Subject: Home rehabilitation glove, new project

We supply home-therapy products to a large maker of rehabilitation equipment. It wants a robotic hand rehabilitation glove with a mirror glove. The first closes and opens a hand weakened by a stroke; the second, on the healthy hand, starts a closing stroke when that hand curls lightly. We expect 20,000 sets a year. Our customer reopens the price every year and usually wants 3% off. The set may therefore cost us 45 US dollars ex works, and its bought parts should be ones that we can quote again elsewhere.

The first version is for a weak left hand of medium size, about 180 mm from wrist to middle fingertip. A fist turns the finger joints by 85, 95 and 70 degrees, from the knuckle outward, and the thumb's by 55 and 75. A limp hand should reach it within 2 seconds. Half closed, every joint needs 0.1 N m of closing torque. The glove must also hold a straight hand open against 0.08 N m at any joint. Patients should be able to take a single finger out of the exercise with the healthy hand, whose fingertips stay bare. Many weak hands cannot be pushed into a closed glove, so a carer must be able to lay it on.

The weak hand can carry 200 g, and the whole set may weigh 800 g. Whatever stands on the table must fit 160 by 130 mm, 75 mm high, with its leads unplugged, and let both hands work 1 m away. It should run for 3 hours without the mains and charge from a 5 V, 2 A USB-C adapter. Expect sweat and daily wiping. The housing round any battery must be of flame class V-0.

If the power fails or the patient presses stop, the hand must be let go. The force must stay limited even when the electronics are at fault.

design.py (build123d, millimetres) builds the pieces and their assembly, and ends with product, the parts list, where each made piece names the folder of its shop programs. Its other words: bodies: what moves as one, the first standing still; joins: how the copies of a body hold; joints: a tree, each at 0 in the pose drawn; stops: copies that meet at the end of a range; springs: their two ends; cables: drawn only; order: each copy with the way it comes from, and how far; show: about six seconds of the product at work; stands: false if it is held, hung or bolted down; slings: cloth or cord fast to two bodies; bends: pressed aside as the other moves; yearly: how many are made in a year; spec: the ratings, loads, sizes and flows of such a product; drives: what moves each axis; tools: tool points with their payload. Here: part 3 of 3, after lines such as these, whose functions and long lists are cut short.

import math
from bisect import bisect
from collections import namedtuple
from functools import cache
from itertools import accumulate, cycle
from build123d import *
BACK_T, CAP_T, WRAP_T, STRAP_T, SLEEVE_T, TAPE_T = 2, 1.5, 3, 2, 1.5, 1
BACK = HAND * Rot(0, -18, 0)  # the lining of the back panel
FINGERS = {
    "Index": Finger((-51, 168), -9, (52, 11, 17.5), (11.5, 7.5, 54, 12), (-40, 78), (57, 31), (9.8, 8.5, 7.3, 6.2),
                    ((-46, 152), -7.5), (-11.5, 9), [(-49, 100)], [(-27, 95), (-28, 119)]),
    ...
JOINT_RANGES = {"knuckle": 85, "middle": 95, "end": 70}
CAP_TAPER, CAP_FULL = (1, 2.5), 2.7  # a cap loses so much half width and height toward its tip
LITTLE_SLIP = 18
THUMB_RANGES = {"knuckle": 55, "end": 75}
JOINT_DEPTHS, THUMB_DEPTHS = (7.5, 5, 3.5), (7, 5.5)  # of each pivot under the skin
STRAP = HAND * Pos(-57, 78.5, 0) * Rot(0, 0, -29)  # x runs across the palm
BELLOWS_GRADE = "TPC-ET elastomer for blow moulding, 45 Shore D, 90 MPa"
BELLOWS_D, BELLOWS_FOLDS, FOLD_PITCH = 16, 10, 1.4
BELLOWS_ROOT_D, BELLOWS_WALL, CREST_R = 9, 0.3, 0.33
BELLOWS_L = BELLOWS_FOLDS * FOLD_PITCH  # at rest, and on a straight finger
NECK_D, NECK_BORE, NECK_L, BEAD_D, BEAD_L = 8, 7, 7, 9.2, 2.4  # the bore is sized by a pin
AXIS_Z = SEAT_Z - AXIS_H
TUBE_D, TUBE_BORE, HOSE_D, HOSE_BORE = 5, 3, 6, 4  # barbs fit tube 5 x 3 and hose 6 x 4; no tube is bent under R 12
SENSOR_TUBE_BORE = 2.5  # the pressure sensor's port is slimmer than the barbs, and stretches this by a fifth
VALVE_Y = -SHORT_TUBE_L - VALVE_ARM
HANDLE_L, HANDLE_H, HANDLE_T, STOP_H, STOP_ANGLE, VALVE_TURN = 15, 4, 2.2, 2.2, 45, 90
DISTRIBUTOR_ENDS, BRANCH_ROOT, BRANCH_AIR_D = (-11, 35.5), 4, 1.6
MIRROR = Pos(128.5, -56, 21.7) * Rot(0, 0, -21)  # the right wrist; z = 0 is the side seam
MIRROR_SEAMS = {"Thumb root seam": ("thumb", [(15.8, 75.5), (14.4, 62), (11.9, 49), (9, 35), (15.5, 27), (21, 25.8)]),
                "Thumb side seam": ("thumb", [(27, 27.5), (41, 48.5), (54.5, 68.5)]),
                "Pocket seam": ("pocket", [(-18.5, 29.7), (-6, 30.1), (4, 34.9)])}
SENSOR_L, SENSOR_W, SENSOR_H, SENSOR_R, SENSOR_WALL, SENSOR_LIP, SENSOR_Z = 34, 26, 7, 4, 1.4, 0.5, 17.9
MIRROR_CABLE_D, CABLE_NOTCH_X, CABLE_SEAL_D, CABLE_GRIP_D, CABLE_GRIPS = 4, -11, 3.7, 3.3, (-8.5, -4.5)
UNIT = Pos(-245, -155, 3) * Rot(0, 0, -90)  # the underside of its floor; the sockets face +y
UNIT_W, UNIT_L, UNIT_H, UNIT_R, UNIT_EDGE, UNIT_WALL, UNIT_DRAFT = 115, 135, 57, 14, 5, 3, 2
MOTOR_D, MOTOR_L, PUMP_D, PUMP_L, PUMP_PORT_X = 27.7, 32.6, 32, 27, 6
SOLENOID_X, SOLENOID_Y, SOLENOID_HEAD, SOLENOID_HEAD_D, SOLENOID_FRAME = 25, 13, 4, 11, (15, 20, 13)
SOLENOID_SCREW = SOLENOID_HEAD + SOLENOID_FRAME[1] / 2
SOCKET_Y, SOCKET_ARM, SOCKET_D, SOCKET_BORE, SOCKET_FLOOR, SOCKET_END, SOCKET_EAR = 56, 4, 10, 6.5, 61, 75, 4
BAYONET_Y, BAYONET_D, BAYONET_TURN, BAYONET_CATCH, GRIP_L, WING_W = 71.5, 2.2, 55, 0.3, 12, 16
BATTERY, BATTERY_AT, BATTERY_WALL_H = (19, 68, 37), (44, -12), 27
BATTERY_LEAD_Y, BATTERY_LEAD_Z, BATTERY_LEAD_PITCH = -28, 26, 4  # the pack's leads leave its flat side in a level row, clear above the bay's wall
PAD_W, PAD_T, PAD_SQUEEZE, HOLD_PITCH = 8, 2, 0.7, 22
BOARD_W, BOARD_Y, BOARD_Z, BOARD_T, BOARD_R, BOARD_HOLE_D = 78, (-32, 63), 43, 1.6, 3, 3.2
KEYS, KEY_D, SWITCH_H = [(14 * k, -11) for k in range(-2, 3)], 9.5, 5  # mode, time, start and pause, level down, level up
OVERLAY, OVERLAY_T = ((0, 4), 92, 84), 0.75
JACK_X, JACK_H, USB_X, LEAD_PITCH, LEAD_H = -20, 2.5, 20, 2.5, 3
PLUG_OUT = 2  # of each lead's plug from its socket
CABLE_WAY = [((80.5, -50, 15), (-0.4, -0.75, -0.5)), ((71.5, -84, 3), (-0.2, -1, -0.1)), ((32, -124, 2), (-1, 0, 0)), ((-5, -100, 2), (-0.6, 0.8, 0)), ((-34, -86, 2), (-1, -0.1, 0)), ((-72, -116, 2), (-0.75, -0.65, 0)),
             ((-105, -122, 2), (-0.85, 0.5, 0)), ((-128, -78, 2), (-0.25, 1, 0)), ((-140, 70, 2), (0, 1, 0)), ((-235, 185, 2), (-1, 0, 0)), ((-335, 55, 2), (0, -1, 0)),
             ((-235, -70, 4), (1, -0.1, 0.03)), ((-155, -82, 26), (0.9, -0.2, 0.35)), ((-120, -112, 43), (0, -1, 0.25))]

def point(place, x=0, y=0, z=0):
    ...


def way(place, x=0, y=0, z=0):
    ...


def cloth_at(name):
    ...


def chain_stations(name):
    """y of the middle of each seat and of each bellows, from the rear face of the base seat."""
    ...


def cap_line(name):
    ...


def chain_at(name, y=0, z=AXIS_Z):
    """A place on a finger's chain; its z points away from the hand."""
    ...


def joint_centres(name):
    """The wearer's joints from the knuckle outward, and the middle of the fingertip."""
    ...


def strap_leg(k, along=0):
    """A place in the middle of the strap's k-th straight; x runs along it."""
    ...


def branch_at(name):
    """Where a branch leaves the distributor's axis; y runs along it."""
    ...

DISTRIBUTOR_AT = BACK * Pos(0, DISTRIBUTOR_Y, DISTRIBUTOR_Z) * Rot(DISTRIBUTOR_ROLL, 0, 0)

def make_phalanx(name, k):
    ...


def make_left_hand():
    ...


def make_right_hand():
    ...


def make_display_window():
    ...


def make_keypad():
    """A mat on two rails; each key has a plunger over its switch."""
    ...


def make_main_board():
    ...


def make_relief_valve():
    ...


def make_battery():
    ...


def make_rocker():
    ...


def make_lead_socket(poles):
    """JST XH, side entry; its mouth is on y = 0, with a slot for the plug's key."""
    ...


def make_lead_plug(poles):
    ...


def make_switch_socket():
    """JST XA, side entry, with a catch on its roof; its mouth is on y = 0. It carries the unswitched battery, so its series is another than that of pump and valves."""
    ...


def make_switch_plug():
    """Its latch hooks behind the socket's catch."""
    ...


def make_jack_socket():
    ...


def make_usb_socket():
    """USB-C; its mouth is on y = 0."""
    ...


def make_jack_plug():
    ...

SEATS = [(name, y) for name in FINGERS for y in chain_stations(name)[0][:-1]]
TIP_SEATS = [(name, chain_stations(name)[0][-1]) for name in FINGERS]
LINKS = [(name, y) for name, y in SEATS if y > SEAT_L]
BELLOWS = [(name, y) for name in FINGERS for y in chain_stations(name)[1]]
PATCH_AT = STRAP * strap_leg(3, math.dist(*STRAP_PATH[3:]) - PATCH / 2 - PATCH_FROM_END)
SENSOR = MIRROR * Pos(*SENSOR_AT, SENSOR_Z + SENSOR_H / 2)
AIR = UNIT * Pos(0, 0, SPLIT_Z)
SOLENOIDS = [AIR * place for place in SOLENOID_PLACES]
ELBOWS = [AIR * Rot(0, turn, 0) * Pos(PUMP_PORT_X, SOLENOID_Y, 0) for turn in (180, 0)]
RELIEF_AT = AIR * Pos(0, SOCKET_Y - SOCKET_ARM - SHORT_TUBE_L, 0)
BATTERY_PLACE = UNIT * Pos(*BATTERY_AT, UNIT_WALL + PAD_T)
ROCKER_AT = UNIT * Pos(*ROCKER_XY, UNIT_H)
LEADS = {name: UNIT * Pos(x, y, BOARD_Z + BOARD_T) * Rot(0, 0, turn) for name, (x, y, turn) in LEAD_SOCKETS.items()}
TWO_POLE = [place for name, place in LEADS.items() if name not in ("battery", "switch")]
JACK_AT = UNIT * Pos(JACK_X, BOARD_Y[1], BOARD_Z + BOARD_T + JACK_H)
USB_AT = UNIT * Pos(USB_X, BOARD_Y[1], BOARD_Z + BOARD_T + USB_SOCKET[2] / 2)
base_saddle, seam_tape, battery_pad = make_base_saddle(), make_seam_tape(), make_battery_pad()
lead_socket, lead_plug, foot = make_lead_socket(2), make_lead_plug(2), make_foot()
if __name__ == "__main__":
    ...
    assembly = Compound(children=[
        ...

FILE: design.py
        RELIEF_AT * make_relief_valve(),  # Relief valve-1
        *[BATTERY_PLACE * Pos(0, 0, z) * battery_pad for z in (-PAD_T, BATTERY[2])],  # Battery pad
        BATTERY_PLACE * make_battery(),  # Battery-1
        ROCKER_AT * make_rocker(),  # Stop switch-1
        UNIT * Pos(0, 0, BOARD_Z) * make_main_board(),  # Main board-1
        *[place * lead_socket for place in TWO_POLE],  # Lead socket
        *[place * lead_plug for place in TWO_POLE],  # Lead plug
        LEADS["battery"] * make_lead_socket(3),  # Battery socket-1
        LEADS["battery"] * make_lead_plug(3),  # Battery plug-1
        LEADS["switch"] * make_switch_socket(),  # Switch socket-1
        LEADS["switch"] * make_switch_plug(),  # Switch plug-1
        JACK_AT * make_jack_socket(),  # Jack socket-1
        USB_AT * make_usb_socket(),  # USB socket-1
        JACK_AT * make_jack_plug(),  # Jack plug-1
        UNIT * Pos(*KEYS[2], BOARD_Z + BOARD_T) * make_keypad(),  # Keypad-1
        UNIT * Pos(0, 0, UNIT_H - OVERLAY_T) * make_display_window(),  # Display window-1
        BACK * make_left_hand(),  # Left hand-1
        cloth_at("Index") * make_phalanx("Index", 0),  # Index first phalanx-1
        cloth_at("Index") * make_phalanx("Index", 1),  # Index second phalanx-1
        cloth_at("Index") * make_phalanx("Index", 2),  # Index last phalanx-1
        cloth_at("Middle") * make_phalanx("Middle", 0),  # Middle first phalanx-1
        cloth_at("Middle") * make_phalanx("Middle", 1),  # Middle second phalanx-1
        cloth_at("Middle") * make_phalanx("Middle", 2),  # Middle last phalanx-1
        cloth_at("Ring") * make_phalanx("Ring", 0),  # Ring first phalanx-1
        cloth_at("Ring") * make_phalanx("Ring", 1),  # Ring second phalanx-1
        cloth_at("Ring") * make_phalanx("Ring", 2),  # Ring last phalanx-1
        cloth_at("Little") * make_phalanx("Little", 0),  # Little first phalanx-1
        cloth_at("Little") * make_phalanx("Little", 1),  # Little second phalanx-1
        cloth_at("Little") * make_phalanx("Little", 2),  # Little last phalanx-1
        cloth_at("Thumb") * make_phalanx("Thumb", 0),  # Thumb first phalanx-1
        cloth_at("Thumb") * make_phalanx("Thumb", 1),  # Thumb last phalanx-1
        MIRROR * make_right_hand(),  # Right hand-1
    ])


# ================================================================ product
BLUE, BLACK, KNIT, SKIN = "#2260c4 fabric", "#161616 fabric", "#303032 fabric", "#efcdbd plastic"
PRESSURE_BAR, RELIEF_BAR = 1, 1.1
BELLOWS_AREA = math.pi / 4 * ((BELLOWS_D + BELLOWS_ROOT_D) / 2 - BELLOWS_WALL) ** 2  # 117 mm2, so 11.7 N at the working pressure
FOLD_RATE, STRIP_RATE = 1.6, 0.8  # N/mm of one fold over the first half of its stroke, and of one strip of stretch laminate; both estimated
# Opening: the pump's -0.55 bar pull with 6.4 N, which is 0.117 N m at a straight knuckle and more at a bent one, where folds and cloth help. Vented, the glove bends no joint.
# A bellows that is held straight bows from about 2 pi x 0.16 / 14 = 0.7 bar, but only by 0.5, until its folds meet; over a bent joint it arches away from the finger, and goes on pushing.
STROKE_S = 1.7  # a limp hand's full fist takes 92 cm3 of free air, up to 0.67 bar, while the pump's flow falls from 83 to 37 cm3 a second; a stiff hand that needs 1 bar takes 3.4 s


def joint_torque(bar, k, depths, ranges):
    """N m at a finger's k-th joint in a grip, half closed, less the pull of cloth and folds.
    A straight finger gets 1.3 to 1.5 times this, and little is left in a full fist. The thrust cocks the cap on the finger, so its hold grows with the load."""
    lever, cloth_levers, angles = depths[k] - AXIS_Z, [depth + BACK_T / 2 for depth in depths], [math.radians(angle) / 2 for angle in ranges]
    thrust = bar / 10 * BELLOWS_AREA - FOLD_RATE / BELLOWS_FOLDS * lever * angles[k]
    tension = STRIP_RATE * sum(r * angle for r, angle in zip(cloth_levers, angles)) / len(ranges)
    return round((thrust * lever - tension * cloth_levers[k]) / 1000, 3)


def made(material, finish, *names, **more):
    return {name: {"folder": name.lower().replace(" ", "_"), "material": material, "finish": finish, **more} for name in names}


def bought(what, material, finish, *names, **more):
    return {name: {"bought": what, "material": material, "finish": finish, **more} for name in names}


def copies(piece, first, last=None):
    return [f"{piece}-{k}" for k in range(first, (last or first) + 1)]


def put(names, source=None, travel=30, **more):
    step = {"put": [names] if isinstance(names, str) else names, **more}
    return step if source is None else {**step, "from": source, "travel": travel}


Parts = namedtuple("Parts", "number bodies joints strips cap bones tapes saddles clips bellows links")


def finger_parts(name):
    """The names of all that belongs to one finger, from the hand outward."""
    of = lambda piece, rows: [f"{piece}-{k}" for k, row in enumerate(rows, 1) if row[0] == name]
    thumb = name == "Thumb"
    pick = lambda *words: words[::2] if thumb else words
    return Parts(
        list(FINGERS).index(name) + 1,
        ["hand", *[f"{name.lower()} {word} link" for word in pick("first", "second", "last")]],
        [f"{name.lower()} {word}" for word in pick(*JOINT_RANGES)],
        [f"{name} {word} strip-1" for word in pick("knuckle", "mid", "tip")],
        "Thumb cap-1" if thumb else f"{name} finger cap-1",
        [f"{name} {word} phalanx-1" for word in pick("first", "second", "last")],
        of("Seam tape", SEATS + TIP_SEATS),
        of("Base saddle", TIP_SEATS) + of("Seat saddle", LINKS) + of("Tip saddle", TIP_SEATS),
        of("Seat clip", SEATS) + of("Tip clip", TIP_SEATS),
        of("Bellows", BELLOWS),
        of("Inlet nipple", TIP_SEATS) + of("Link tube", LINKS) + of("Tip plug", TIP_SEATS),
    )


PARTS = {name: finger_parts(name) for name in FINGERS}
BONES = [bone for parts in PARTS.values() for bone in parts.bones]
GUSSET_SEAMS = [f"{name} gusset seam" for name in ("Little", "Ring", "Middle")]
kinds = lambda names: [name.removesuffix("-1") for name in names]

pieces = {
    # The powered glove's cloth is neoprene between knitted facings. Curved cloth is shaped on a last; a glover cuts it flat and the hand shapes it
    **made("fabric", BLACK, "Back panel", "Wrist wrap", "Wrist flap", "Flap hook tape", "Strap hook tape", "Tab hook tape", "Seam tape", *kinds(s for p in PARTS.values() for s in p.strips[:-1])),
    **made("fabric", BLUE, "Palm strap", "Strap sleeve", *kinds(s for p in PARTS.values() for s in (p.strips[-1], p.cap))),
    **made("fabric", "#262626 fabric", "Wrap binding", "Flap binding", "Cuff binding"),
    **made("fabric", KNIT, "Mirror palm", "Mirror thumb", "Sensor pocket", "Mirror back", "Wrist tab"),  # the back is loop-faced
    **made("copolyester", "black plastic", "Bellows", grade=BELLOWS_GRADE, flexible=True),  # the elastomer of drive-shaft boots; the folds work through 12% of strain in a loose fist, and it yields at 30%
    **made("acetal (POM)", "black plastic", "Base saddle", "Seat saddle", "Seat clip", "Tip saddle", "Tip clip"),
    **made("PP", "black plastic", "Link tube", "Inlet nipple", "Tip plug"),
    **made("acetal (POM)", "white plastic", "Hose plug"),
    **made("acetal (POM)", "#e6e4e2 plastic", "Distributor"),
    **made("TPU", "black rubber", "Short tube"),
    **made("silicone", "black rubber", "Tee tube", "Pump tube"),
    **made("ABS", "black plastic", "Wrist box base", "Wrist box lid", "Sensor tray", "Sensor lid", "Pump clamp"),
    **made("PC V0", "white plastic", "Lower housing", "Upper housing", "Air socket"),  # a grade rated from 1.5 mm
    **made("PC V0", "clear", "Display window"),  # film, rated at its own 0.75 mm
    **made("silicone", "#2260c4 rubber", "Keypad"),  # a V-0 grade, rated at the mat's 1 mm
    **made("rubber EPDM", "black rubber", "Pump sleeve"),
    **made("foam", "black rubber", "Battery pad"),
    **made("FR4", "green plastic", "Main board", "Sensor board"),
    **bought("polyester sewing thread", "fabric", "#12307a fabric", "Zigzag seam", "Bar tack", "Box stitch", *[f"{name} cap seam" for name in FINGERS]),

    **bought("black polyester sewing thread", "fabric", "#0c0c0c fabric", "Wrap seam", "Flap seam", "Flap side seam", "Cuff seam", *GUSSET_SEAMS, *MIRROR_SEAMS),
    **{name: {"bought": f"{material} tube 5 x 3, cut as the {name.lower()}", "material": material, "finish": "black rubber"}
       for material, names in (("TPU", [f"{finger} tube" for finger in FINGERS]), ("silicone", ["Socket tube", "Vent tube"])) for name in names},
    **bought(f"silicone tube {TUBE_D} x {SENSOR_TUBE_BORE}, 60 Shore A, cut as the sensor tube", "silicone", "black rubber", "Sensor tube"),
    **bought("miniature three-way stopcock with two barbs for 3 mm bore and a plain vent hole, 3 bar, turns with 0.03 N m", "acetal (POM)", "white plastic", "Valve body", "Valve plug"),
    **bought("60 GHz radar ranging module 18.6 x 15, antenna in package, switched output, 3 V 25 mA", "FR4", "green plastic", "Radar module", grams=1),
    **bought("soft air hose 6 x 4, 1.2 m", "TPU", "black rubber", "Hose"),
    **bought("diaphragm air pump with 365 motor and suppressor, 3.7 V 1.8 A, 5 l/min, +120 and -55 kPa", "acetal (POM)", "zinc steel", "Air pump", grams=85),
    **bought("miniature 3/2 solenoid air valve, 3.7 V 0.25 A, 1.2 bar", "mild steel S235", "zinc steel", "Solenoid valve", grams=17,
             threads=[{"male": False, "d": 3, "pitch": 0.5, "from": [0, -SOLENOID_SCREW, -SOLENOID_FRAME[2] / 2], "to": [0, -SOLENOID_SCREW, -2]}]),
    **bought(f"spring relief valve, opens at {RELIEF_BAR} bar", "acetal (POM)", "white plastic", "Relief valve", grams=2),
    **bought("push-on inlet silencer of filter foam", "foam", "grey plastic", "Inlet silencer"),
    **bought("barbed elbow for 3 mm bore", "PP", "white plastic", "Elbow"),
    **bought("barbed reducing double tee for 3 mm bore, one branch for 2.5", "PP", "white plastic", "Tee"),
    **bought("pressure sensor XGZP6859D, -100 to 300 kPa, 3 V", "PPS-GF40", "black plastic", "Pressure sensor", grams=1),
    **bought("lithium-ion battery pack, two 18650 cells, 3.7 V 4.4 Ah, with protection circuit and thermistor", "PVC", "blue plastic", "Battery", grams=96),
    **bought("JST S2B-XH-A socket, 3 A", "PA6", "white plastic", "Lead socket"),
    **bought("JST XHP-2 plug, 3 A", "PA6", "white plastic", "Lead plug"),
    **bought("JST S3B-XH-A socket, 3 A", "PA6", "white plastic", "Battery socket"),
    **bought("JST XHP-3 plug, 3 A", "PA6", "white plastic", "Battery plug"),
    **bought("JST S02B-XASK-1N-BN socket, 3 A", "PA6", "white plastic", "Switch socket"),
    **bought("JST XAP-02V-1 latching plug, 3 A", "PA6", "white plastic", "Switch plug"),
    **bought("3.5 mm jack socket PJ-320D", "PA6", "black plastic", "Jack socket"),
    **bought("USB-C socket, 16 poles, 3 A", "mild steel S235", "zinc steel", "USB socket"),
    **bought("3.5 mm three-pole jack plug, moulded on its cable", "PVC", "black plastic", "Jack plug", grams=4),
    "Stop switch": {"bought": "SWITCH rocker"},  # with a body of flame class V-0
    "Screw": {"bought": "TAPPING 2.9x9.5"},
    "Box screw": {"bought": "TAPPING 2.2x6.5"},
    "Solenoid screw": {"bought": "ISO7045 M3x6"},  # bought with a nylon locking patch, which is not drawn
    "Rubber foot": {"bought": "FOOT 12x3"},
    "O-ring": {"bought": "ORING 4x1.5"},
    "Bayonet ring": {"bought": "ORING 7x2"},  # 50 Shore A
    **bought("jointed dummy hand, left, for the wearer's", "silicone", SKIN, "Left hand", *kinds(BONES), prop=True),
    **bought("dummy hand, right, for the wearer's", "silicone", SKIN, "Right hand", prop=True),
}

GLOVE_INLET = point(DISTRIBUTOR_AT, DISTRIBUTOR_ENDS[1])
flows = [{"of": "air", "bar": PRESSURE_BAR, "in": point(AIR, y=SOCKET_Y), "out": GLOVE_INLET, "bore": 2}]
bodies, joins, joints, drives, slings, springs, stops, tools = {"hand": []}, [], [], [], [], [], [], []
sewing, chains, plumbing = [put("Back panel-1")], [], []
for name, p in PARTS.items():
    plane, chain = cloth_at(name), chain_at(name)
    ahead, outward, centres = way(chain, y=1), way(chain, z=1), joint_centres(name)
    across = way(chain * Rot(0, LITTLE_SLIP * (name == "Little"), 0), -1)
    ranges, depths = (list(THUMB_RANGES.values()), THUMB_DEPTHS) if name == "Thumb" else (list(JOINT_RANGES.values()), JOINT_DEPTHS)
    for k, joint in enumerate(p.joints):
        near, far = p.bodies[k : k + 2]
        y, half = chain_stations(name)[1][k], BELLOWS_L / 2 + NECK_L
        rated, peak = [joint_torque(bar, k, depths, ranges) for bar in (PRESSURE_BAR, RELIEF_BAR)]
        bodies[far] = [p.bones[k], p.strips[k], p.bellows[k], p.tapes[k + 1], p.saddles[k + 1], p.clips[k + 1], p.links[k + 1]]
        joints.append({"name": joint, "type": "hinge", "on": near, "moves": far, "at": point(plane, centres[k].X, centres[k].Y, depths[k]), "axis": across, "range": [0, ranges[k]], "flexes": p.bellows[k]})
        drives.append({"joint": joint, "by": [p.saddles[k], p.bellows[k]], "rated": rated, "peak": peak, "speed": ranges[k] / STROKE_S})
        slings.append([p.strips[k], near, far])
        springs.append({"copy": p.bellows[k], "from": [near, point(chain, y=y - half)], "to": [far, point(chain, y=y + half)]})
        joins += [[p.strips[k], other, "sew"] for other in (p.strips[k - 1] if k else "Back panel-1", *p.tapes[k : k + 2])]
        joins += [[link, p.bellows[k], "press"] for link in p.links[k : k + 2]]  # and the seats shut on the necks, behind their beads
    seam = f"{name} cap seam-1"
    bodies[far] += [p.cap, seam]
    slings += [[p.cap, near, far], [seam, near, far]]
    tools.append({"on": p.cap, "at": point(plane * cap_line(name), 0, FINGERS[name].cap[0] - 10, FINGERS[name].cap[2] - CAP_TAPER[1]), "payload_kg": 0.15})  # a glove has no rated payload: a fifth of its 7 N of grip
    joins += [[p.cap, p.strips[-1], "sew"], [seam, p.cap, "sew"], [seam, p.strips[-2], "sew"], [p.tapes[0], "Back panel-1", "sew"]]
    joins += [join for tape, saddle, clip in zip(p.tapes, p.saddles, p.clips) for join in ([saddle, tape, "sew"], [clip, saddle, "snap"])]

    valve, branch = f"{name.lower()} valve", f"{name} tube-1"
    barrel, plug, short = [f"{piece}-{p.number}" for piece in ("Valve body", "Valve plug", "Short tube")]
    bodies[f"{valve} plug"] = [plug]
    joints.append({"name": valve, "type": "hinge", "on": "hand", "moves": f"{valve} plug", "at": point(chain, y=VALVE_Y), "axis": outward, "range": [0, VALVE_TURN], "holds_by": [plug, barrel]})
    stops += [{"joint": valve, "at": angle, "between": [plug, barrel]} for angle in (0, VALVE_TURN)]
    joins += [[barrel, p.saddles[0], "snap"], [p.links[0], short, "press"], [barrel, short, "press"], [barrel, branch, "press"], ["Distributor-1", branch, "press"]]
    flows.append({"of": "air", "bar": PRESSURE_BAR, "in": GLOVE_INLET, "out": point(chain, y=chain_stations(name)[1][-1]), "open": {valve: 0}, "shut": {valve: VALVE_TURN}, "bore": 1.5})

    sewing += [put(strip, -outward) for strip in p.strips] + [put(p.tapes, outward), put(p.saddles, outward)]
    row = [piece for pair in zip(p.bellows, p.links[1:]) for piece in pair]
    steps = [put(p.links[0]), *[put(piece, ahead, 12) for piece in row], put(short, -ahead, 12), put(barrel, -ahead, 12), put(plug, outward, 20)]
    chains += [{"group": f"{name.lower()} chain", "steps": steps}, put(f"@{name.lower()} chain", outward), put(p.clips, outward)]
    if name == "Little":  # its tube is too short to bend onto a barb: the distributor is pushed into it, and then swung down into the wrist box
        port = DISTRIBUTOR_AT * branch_at(name)
        chains += [put(branch, -ahead, 8), put("Distributor-1", way(port, y=-1), 25, turn={"at": point(port), "axis": way(port, y=-1), "angle": 25})]
    else:
        plumbing.append(put(branch, in_place="threaded"))

joins += [[f"{a}-1", f"{b}-1", "sew"] for a, b in [
    ("Wrist wrap", "Back panel"), ("Wrist flap", "Back panel"), ("Wrap binding", "Wrist wrap"), ("Flap binding", "Wrist flap"), ("Flap hook tape", "Wrist flap"),
    ("Palm strap", "Back panel"), ("Strap sleeve", "Palm strap"), ("Zigzag seam", "Strap sleeve"), ("Strap hook tape", "Palm strap"), ("Box stitch", "Palm strap"),
    ("Wrist box base", "Back panel"), ("Mirror palm", "Mirror back"), ("Mirror thumb", "Mirror palm"), ("Sensor pocket", "Mirror palm"), ("Cuff binding", "Mirror palm"),
    ("Cuff binding", "Mirror back"), ("Wrist tab", "Mirror back"), ("Wrist tab", "Tab hook tape"),
    ("Flap side seam", "Wrist flap"), ("Thumb root seam", "Mirror thumb"), ("Thumb side seam", "Mirror thumb"), ("Pocket seam", "Sensor pocket"), ("Cuff seam", "Cuff binding"),
    ("Wrap seam", "Wrap binding"), ("Flap seam", "Flap binding"), ("Bar tack", "Palm strap"), *[(seam, "Mirror palm") for seam in GUSSET_SEAMS]]]
joins += [["Sensor lid-1", "Sensor tray-1", "weld"], ["Radar module-1", "Sensor board-1", "solder"], ["Stop switch-1", "Upper housing-1", "snap"], ["Hose plug-1", "Air socket-1", "snap"], ["Switch plug-1", "Switch socket-1", "snap"]]
joins += [[a, b, "press"] for line in [
    ("Distributor-1", "Hose-1", "Hose plug-1"),
    ("Air pump-1", "Pump tube-1", "Elbow-1", "Pump tube-2", "Solenoid valve-1", "Tee tube-1", "Tee-1", "Socket tube-1", "Air socket-1", "Short tube-6", "Relief valve-1"),
    ("Pump sleeve-1", "Air pump-1", "Pump tube-3", "Elbow-2", "Pump tube-4", "Solenoid valve-2", "Socket tube-2", "Air socket-1"),
    ("Tee-1", "Sensor tube-1", "Pressure sensor-1"), ("Tee-1", "Vent tube-1", "Solenoid valve-3"), ("Solenoid valve-2", "Inlet silencer-1"), ("Jack plug-1", "Jack socket-1"),
    ("Battery plug-1", "Battery socket-1"), *zip(copies("Lead plug", 1, 4), copies("Lead socket", 1, 4))] for a, b in zip(line, line[1:])]
joins += [[part, "Main board-1", "solder"] for part in ("Jack socket-1", "USB socket-1", "Pressure sensor-1", "Battery socket-1", "Switch socket-1", *copies("Lead socket", 1, 4))]
# Window, battery pads and feet are self-adhesive.
joins += [[a, b, "glue"] for a, b in [
    ("Sensor board-1", "Sensor tray-1"), ("Display window-1", "Upper housing-1"), ("Battery-1", "Battery pad-1"), ("Battery-1", "Battery pad-2"),
    *[(part, "Lower housing-1") for part in ("Battery pad-1", *copies("Rubber foot", 1, 4))]]]

UP, DOWN, PALMWARD = Vector(0, 0, 1), Vector(0, 0, -1), way(BACK, z=1)
SLEEVE_AT = STRAP * strap_leg(1)
# Board, leads and tubes all go into the open lower housing, and are tested there. Only the stop switch's lead comes with the lid; here its plug goes in before
order = [
    *sewing, put("Wrist box base-1", -PALMWARD), put(["Left hand-1", *BONES], UP, 70),
    *[put(piece, way(cloth_at(name) * cap_line(name), y=1), 60) for name, p in PARTS.items() for piece in (p.cap, f"{name} cap seam-1")],
    *[put(f"{piece}-1", UP, 60) for piece in ("Wrist wrap", "Wrap binding", "Wrap seam", "Flap hook tape", "Wrist flap", "Flap binding", "Flap seam", "Flap side seam")],
    {"group": "strap", "steps": [put("Palm strap-1"), put("Strap sleeve-1", in_place="wound"), put("Zigzag seam-1", way(SLEEVE_AT, z=1)), put("Strap hook tape-1", way(PATCH_AT, z=-1), 8), put("Box stitch-1", way(PATCH_AT, z=1)), put("Bar tack-1", UP)]},
    put("@strap", UP, 70),
    *chains, *plumbing, put("Wrist box lid-1", -PALMWARD), put(copies("Box screw", 1, 2), -PALMWARD),
    {"group": "radar board", "steps": [put("Sensor board-1"), put("Radar module-1", UP)]},
    {"group": "sensor", "steps": [put("Sensor tray-1"), put("@radar board", UP), put("Sensor lid-1", UP)]},
    {"group": "mirror glove", "steps": [
        put("Mirror palm-1"), *[put(f"{piece}-1", UP) for piece in ("Mirror thumb", *GUSSET_SEAMS)], put("@sensor", UP), put("Sensor pocket-1", UP), put([f"{seam}-1" for seam in MIRROR_SEAMS], UP),
        *[put(f"{piece}-1", DOWN) for piece in ("Right hand", "Mirror back", "Tab hook tape", "Wrist tab")], put("Cuff binding-1", in_place="wound"), put("Cuff seam-1", UP)]},
    put("@mirror glove", UP, 60),
    {"group": "pump", "steps": [
        put("Air pump-1"), put("Pump sleeve-1", way(UNIT, y=-1), 40),
        *[put(piece, way(place, *side), 8) for k, place in enumerate(ELBOWS, 1)
          for piece, side in ((f"Pump tube-{2 * k - 1}", (0, 1)), (f"Elbow-{k}", (0, 1)), (f"Pump tube-{2 * k}", (1, 0)), (f"Solenoid valve-{k}", (1, 0)))],
        put("Tee tube-1", way(UNIT, y=1), 8), put("Tee-1", way(UNIT, y=1), 8), put("Inlet silencer-1", way(UNIT, y=-1), 8)]},
    {"group": "board", "steps": [put("Main board-1"), put(["Jack socket-1", "USB socket-1", "Battery socket-1", "Switch socket-1", *copies("Lead socket", 1, 4)], UP), put("Pressure sensor-1", DOWN)]},
    {"group": "lid", "steps": [put("Upper housing-1"), put("Display window-1", UP), put("Stop switch-1", UP)]},
    put("Lower housing-1", UP, 60), put(copies("Rubber foot", 1, 4), DOWN), put("Battery pad-1", UP, 50), put("Battery-1", UP, 50), put("Battery pad-2", UP),
    put("@pump", UP, 50), put("Pump clamp-1", UP), put(copies("Screw", 9, 10), UP),
    put("Solenoid valve-3", UP, 40), put(copies("Solenoid screw", 1, 3), DOWN), put("Air socket-1", UP),
    put("Short tube-6", way(UNIT, y=-1), 8), put("Relief valve-1", way(UNIT, y=-1), 8),
    *[put(line, in_place="threaded") for line in copies("Socket tube", 1, 2) + ["Vent tube-1"]],
    put("@board", UP), put("Sensor tube-1", in_place="threaded"), put(copies("Screw", 5, 8), UP),
    *[put(f"Lead plug-{k}", way(place, y=1), 7) for k, place in enumerate(TWO_POLE, 1)], put("Switch plug-1", way(LEADS["switch"], y=1), 8), put("Battery plug-1", way(LEADS["battery"], y=1), 7), put("Keypad-1", UP),
    put("@lid", UP, 50), put(copies("Screw", 1, 4), DOWN, 55),
    {"group": "plug", "steps": [put("Hose plug-1"), put("Bayonet ring-1", way(UNIT, y=-1), 18), put("O-ring-1", way(UNIT, y=-1), 8)]},
    put("@plug", way(UNIT, y=1), 20, turn={"at": point(AIR), "axis": way(UNIT, y=1), "angle": BAYONET_TURN}),
    put("Hose-1", in_place="threaded"), put("Jack plug-1", way(UNIT, y=1)),
]


def leads(socket, end, pitch, arrival, via, colours=("red", "black")):
    """Leads of 0.34 mm2 from a plug on the main board to terminals a pitch apart along the x of end. The stop switch's are cut 120 long, and their slack is not drawn"""
    plug = LEADS[socket]
    same = 1 if way(plug, 1).dot(way(end, 1)) >= 0 else -1
    poles = [((len(colours) - 1) / 2 - k, colour) for k, colour in enumerate(colours)]
    return [{"d": 1.4, "finish": f"{colour} plastic", "through": [
        ["hand", point(plug, pole * LEAD_PITCH, PLUG_OUT, LEAD_H), way(plug, y=1)],
        *[["hand", point(UNIT, *at) + way(plug, 1) * pole * LEAD_PITCH, way(UNIT, *to)] for at, to in via],
        ["hand", point(end, same * pole * pitch), way(UNIT, *arrival)]]} for pole, colour in poles]


COIL_TAGS = Pos(-4, -SOLENOID_SCREW, SOLENOID_FRAME[2] / 2) * Rot(0, 0, 90)
# Rails: 5 V 2 A from an adapter at the USB-C socket, for the TP4056 charger, which reads the battery's thermistor on the white lead and lights a red LED, or a green one when full, wherever the stop switch stands;
#   3.7 V, 2.7 A at most, from the battery through the 3 A fuse and the stop switch; ADC7 reads half of it, for the gauge on the display and a warning at 3.5 V;
#   3 V 0.1 A for controller, display and pressure sensor, from that through Q5, or from the adapter through D11 while it is plugged in, so that the charge ends.
# Pump motor 1.8 A: Q1, pulsed for speed and a soft start. Solenoid valves 1 and 2, 0.25 A each: Q2 and Q3, their leads. Both on: the hand closes. Both off: it opens.
# Solenoid valve 3, the vent, 0.25 A and 0.1 A to hold: Q4, its leads. It is shut only while training runs; without power it lets pressure out and suction off.
# The stop switch, on its own leads, cuts pump and valves, and so frees the hand; the controller sees that on ADC7, and waits for the start key. Pressure sensor: I2C, on the board.
# Plugs: pump and valves JST XH of two poles, all with the switched supply on pin 1; the battery XH of three; the stop switch alone a latching JST XA.
# Mirror radar: 3.7 V through a 0.2 A resettable fuse, signal to PD2, by the three-core cable and the jack. It trips on fingertips nearer than 60, a light curl.
cables = [
    {"d": MIRROR_CABLE_D, "finish": "black rubber", "through": [
        ["hand", point(SENSOR, CABLE_NOTCH_X, CABLE_GRIPS[-1] + 3), way(MIRROR, y=-1)],
        ["hand", point(SENSOR, CABLE_NOTCH_X, -SENSOR_W / 2), way(MIRROR, y=-1)],
        ["hand", point(MIRROR, -28.5, 31, 19.2), way(MIRROR, -0.55, -0.8, -0.27)],
        ["hand", point(MIRROR, -38, 19, 13.5), way(MIRROR, -0.45, -0.78, -0.45)],
        *[["hand", at, to] for at, to in CABLE_WAY],
        ["hand", point(JACK_AT, y=24), way(UNIT, y=-1)]]},
    *leads("pump", AIR * Pos(0, -PUMP_L - MOTOR_L - 2, 1), 2 * PUMP_PORT_X, (0, 0, -1), [((0, -57, 43), (0, -0.7, -0.7))]),
    *leads("pressure", SOLENOIDS[0] * COIL_TAGS, 4, (0, 0, -1), [((-46, 3, 41), (0, 0, -1))]),
    *leads("suction", SOLENOIDS[1] * COIL_TAGS, 4, (0, 0, -1), [((46, 32, 41), (0, 0, -1))]),
    *leads("vent", SOLENOIDS[2] * COIL_TAGS, 4, (0, 0, -1), [((-49.5, 24, 40), (0, -0.4, -1)), ((-47, -5, 31), (0.3, -1, 0))]),
    *leads("battery", BATTERY_PLACE * Pos(-BATTERY[0] / 2, BATTERY_LEAD_Y, BATTERY_LEAD_Z) * Rot(0, 0, 90), BATTERY_LEAD_PITCH, (1, 0, 0), [((22, -44, 41), (-0.3, 0, -1))], ("red", "black", "white")),
    *leads("switch", ROCKER_AT * Pos(0, 2.4, -15), 7, (0, -1, 0), []),
]

FIST = {joint: angle for name, p in PARTS.items() for joint, angle in zip(p.joints, (10, 40) if name == "Thumb" else (50, 60, 40))}
OPEN = dict.fromkeys(FIST, 0)
PINCH = {"index knuckle": 45, "index middle": 50, "index end": 30, "thumb knuckle": 28, "thumb end": 25}
RESTING = ["middle valve", "ring valve", "little valve"]

product = {
    "name": "Pneumatic hand rehabilitation robot glove with mirror glove",
    "yearly": 20000,
    "pieces": pieces,
    "bodies": bodies,
    "joins": joins,
    "joints": joints,
    "stops": stops,
    "slings": slings,
    "springs": springs,
    "bends": [["Flap binding-1", piece] for piece in (PARTS["Little"].saddles[1], PARTS["Little"].links[1])],  # in a tight fist the little finger's second seat lifts the soft corner of the flap
    "drives": drives,
    "tools": tools,
    "cables": cables,
    "order": order,
    "show": [
        {"move": FIST, "seconds": 1.5}, {"move": OPEN, "seconds": 1.2}, {"move": dict.fromkeys(RESTING, VALVE_TURN), "seconds": 0.5},
        {"move": PINCH, "seconds": 1.3}, {"move": OPEN, "seconds": 1.1}, {"move": dict.fromkeys(RESTING, 0), "seconds": 0.4},
    ],
    "stands": False,  # the gloves are worn, though the pump unit stands on its feet
    "spec": {"grams": 718, "volts": 3.7, "watts": 5.3, "run_hours": 3, "flows": flows},
}
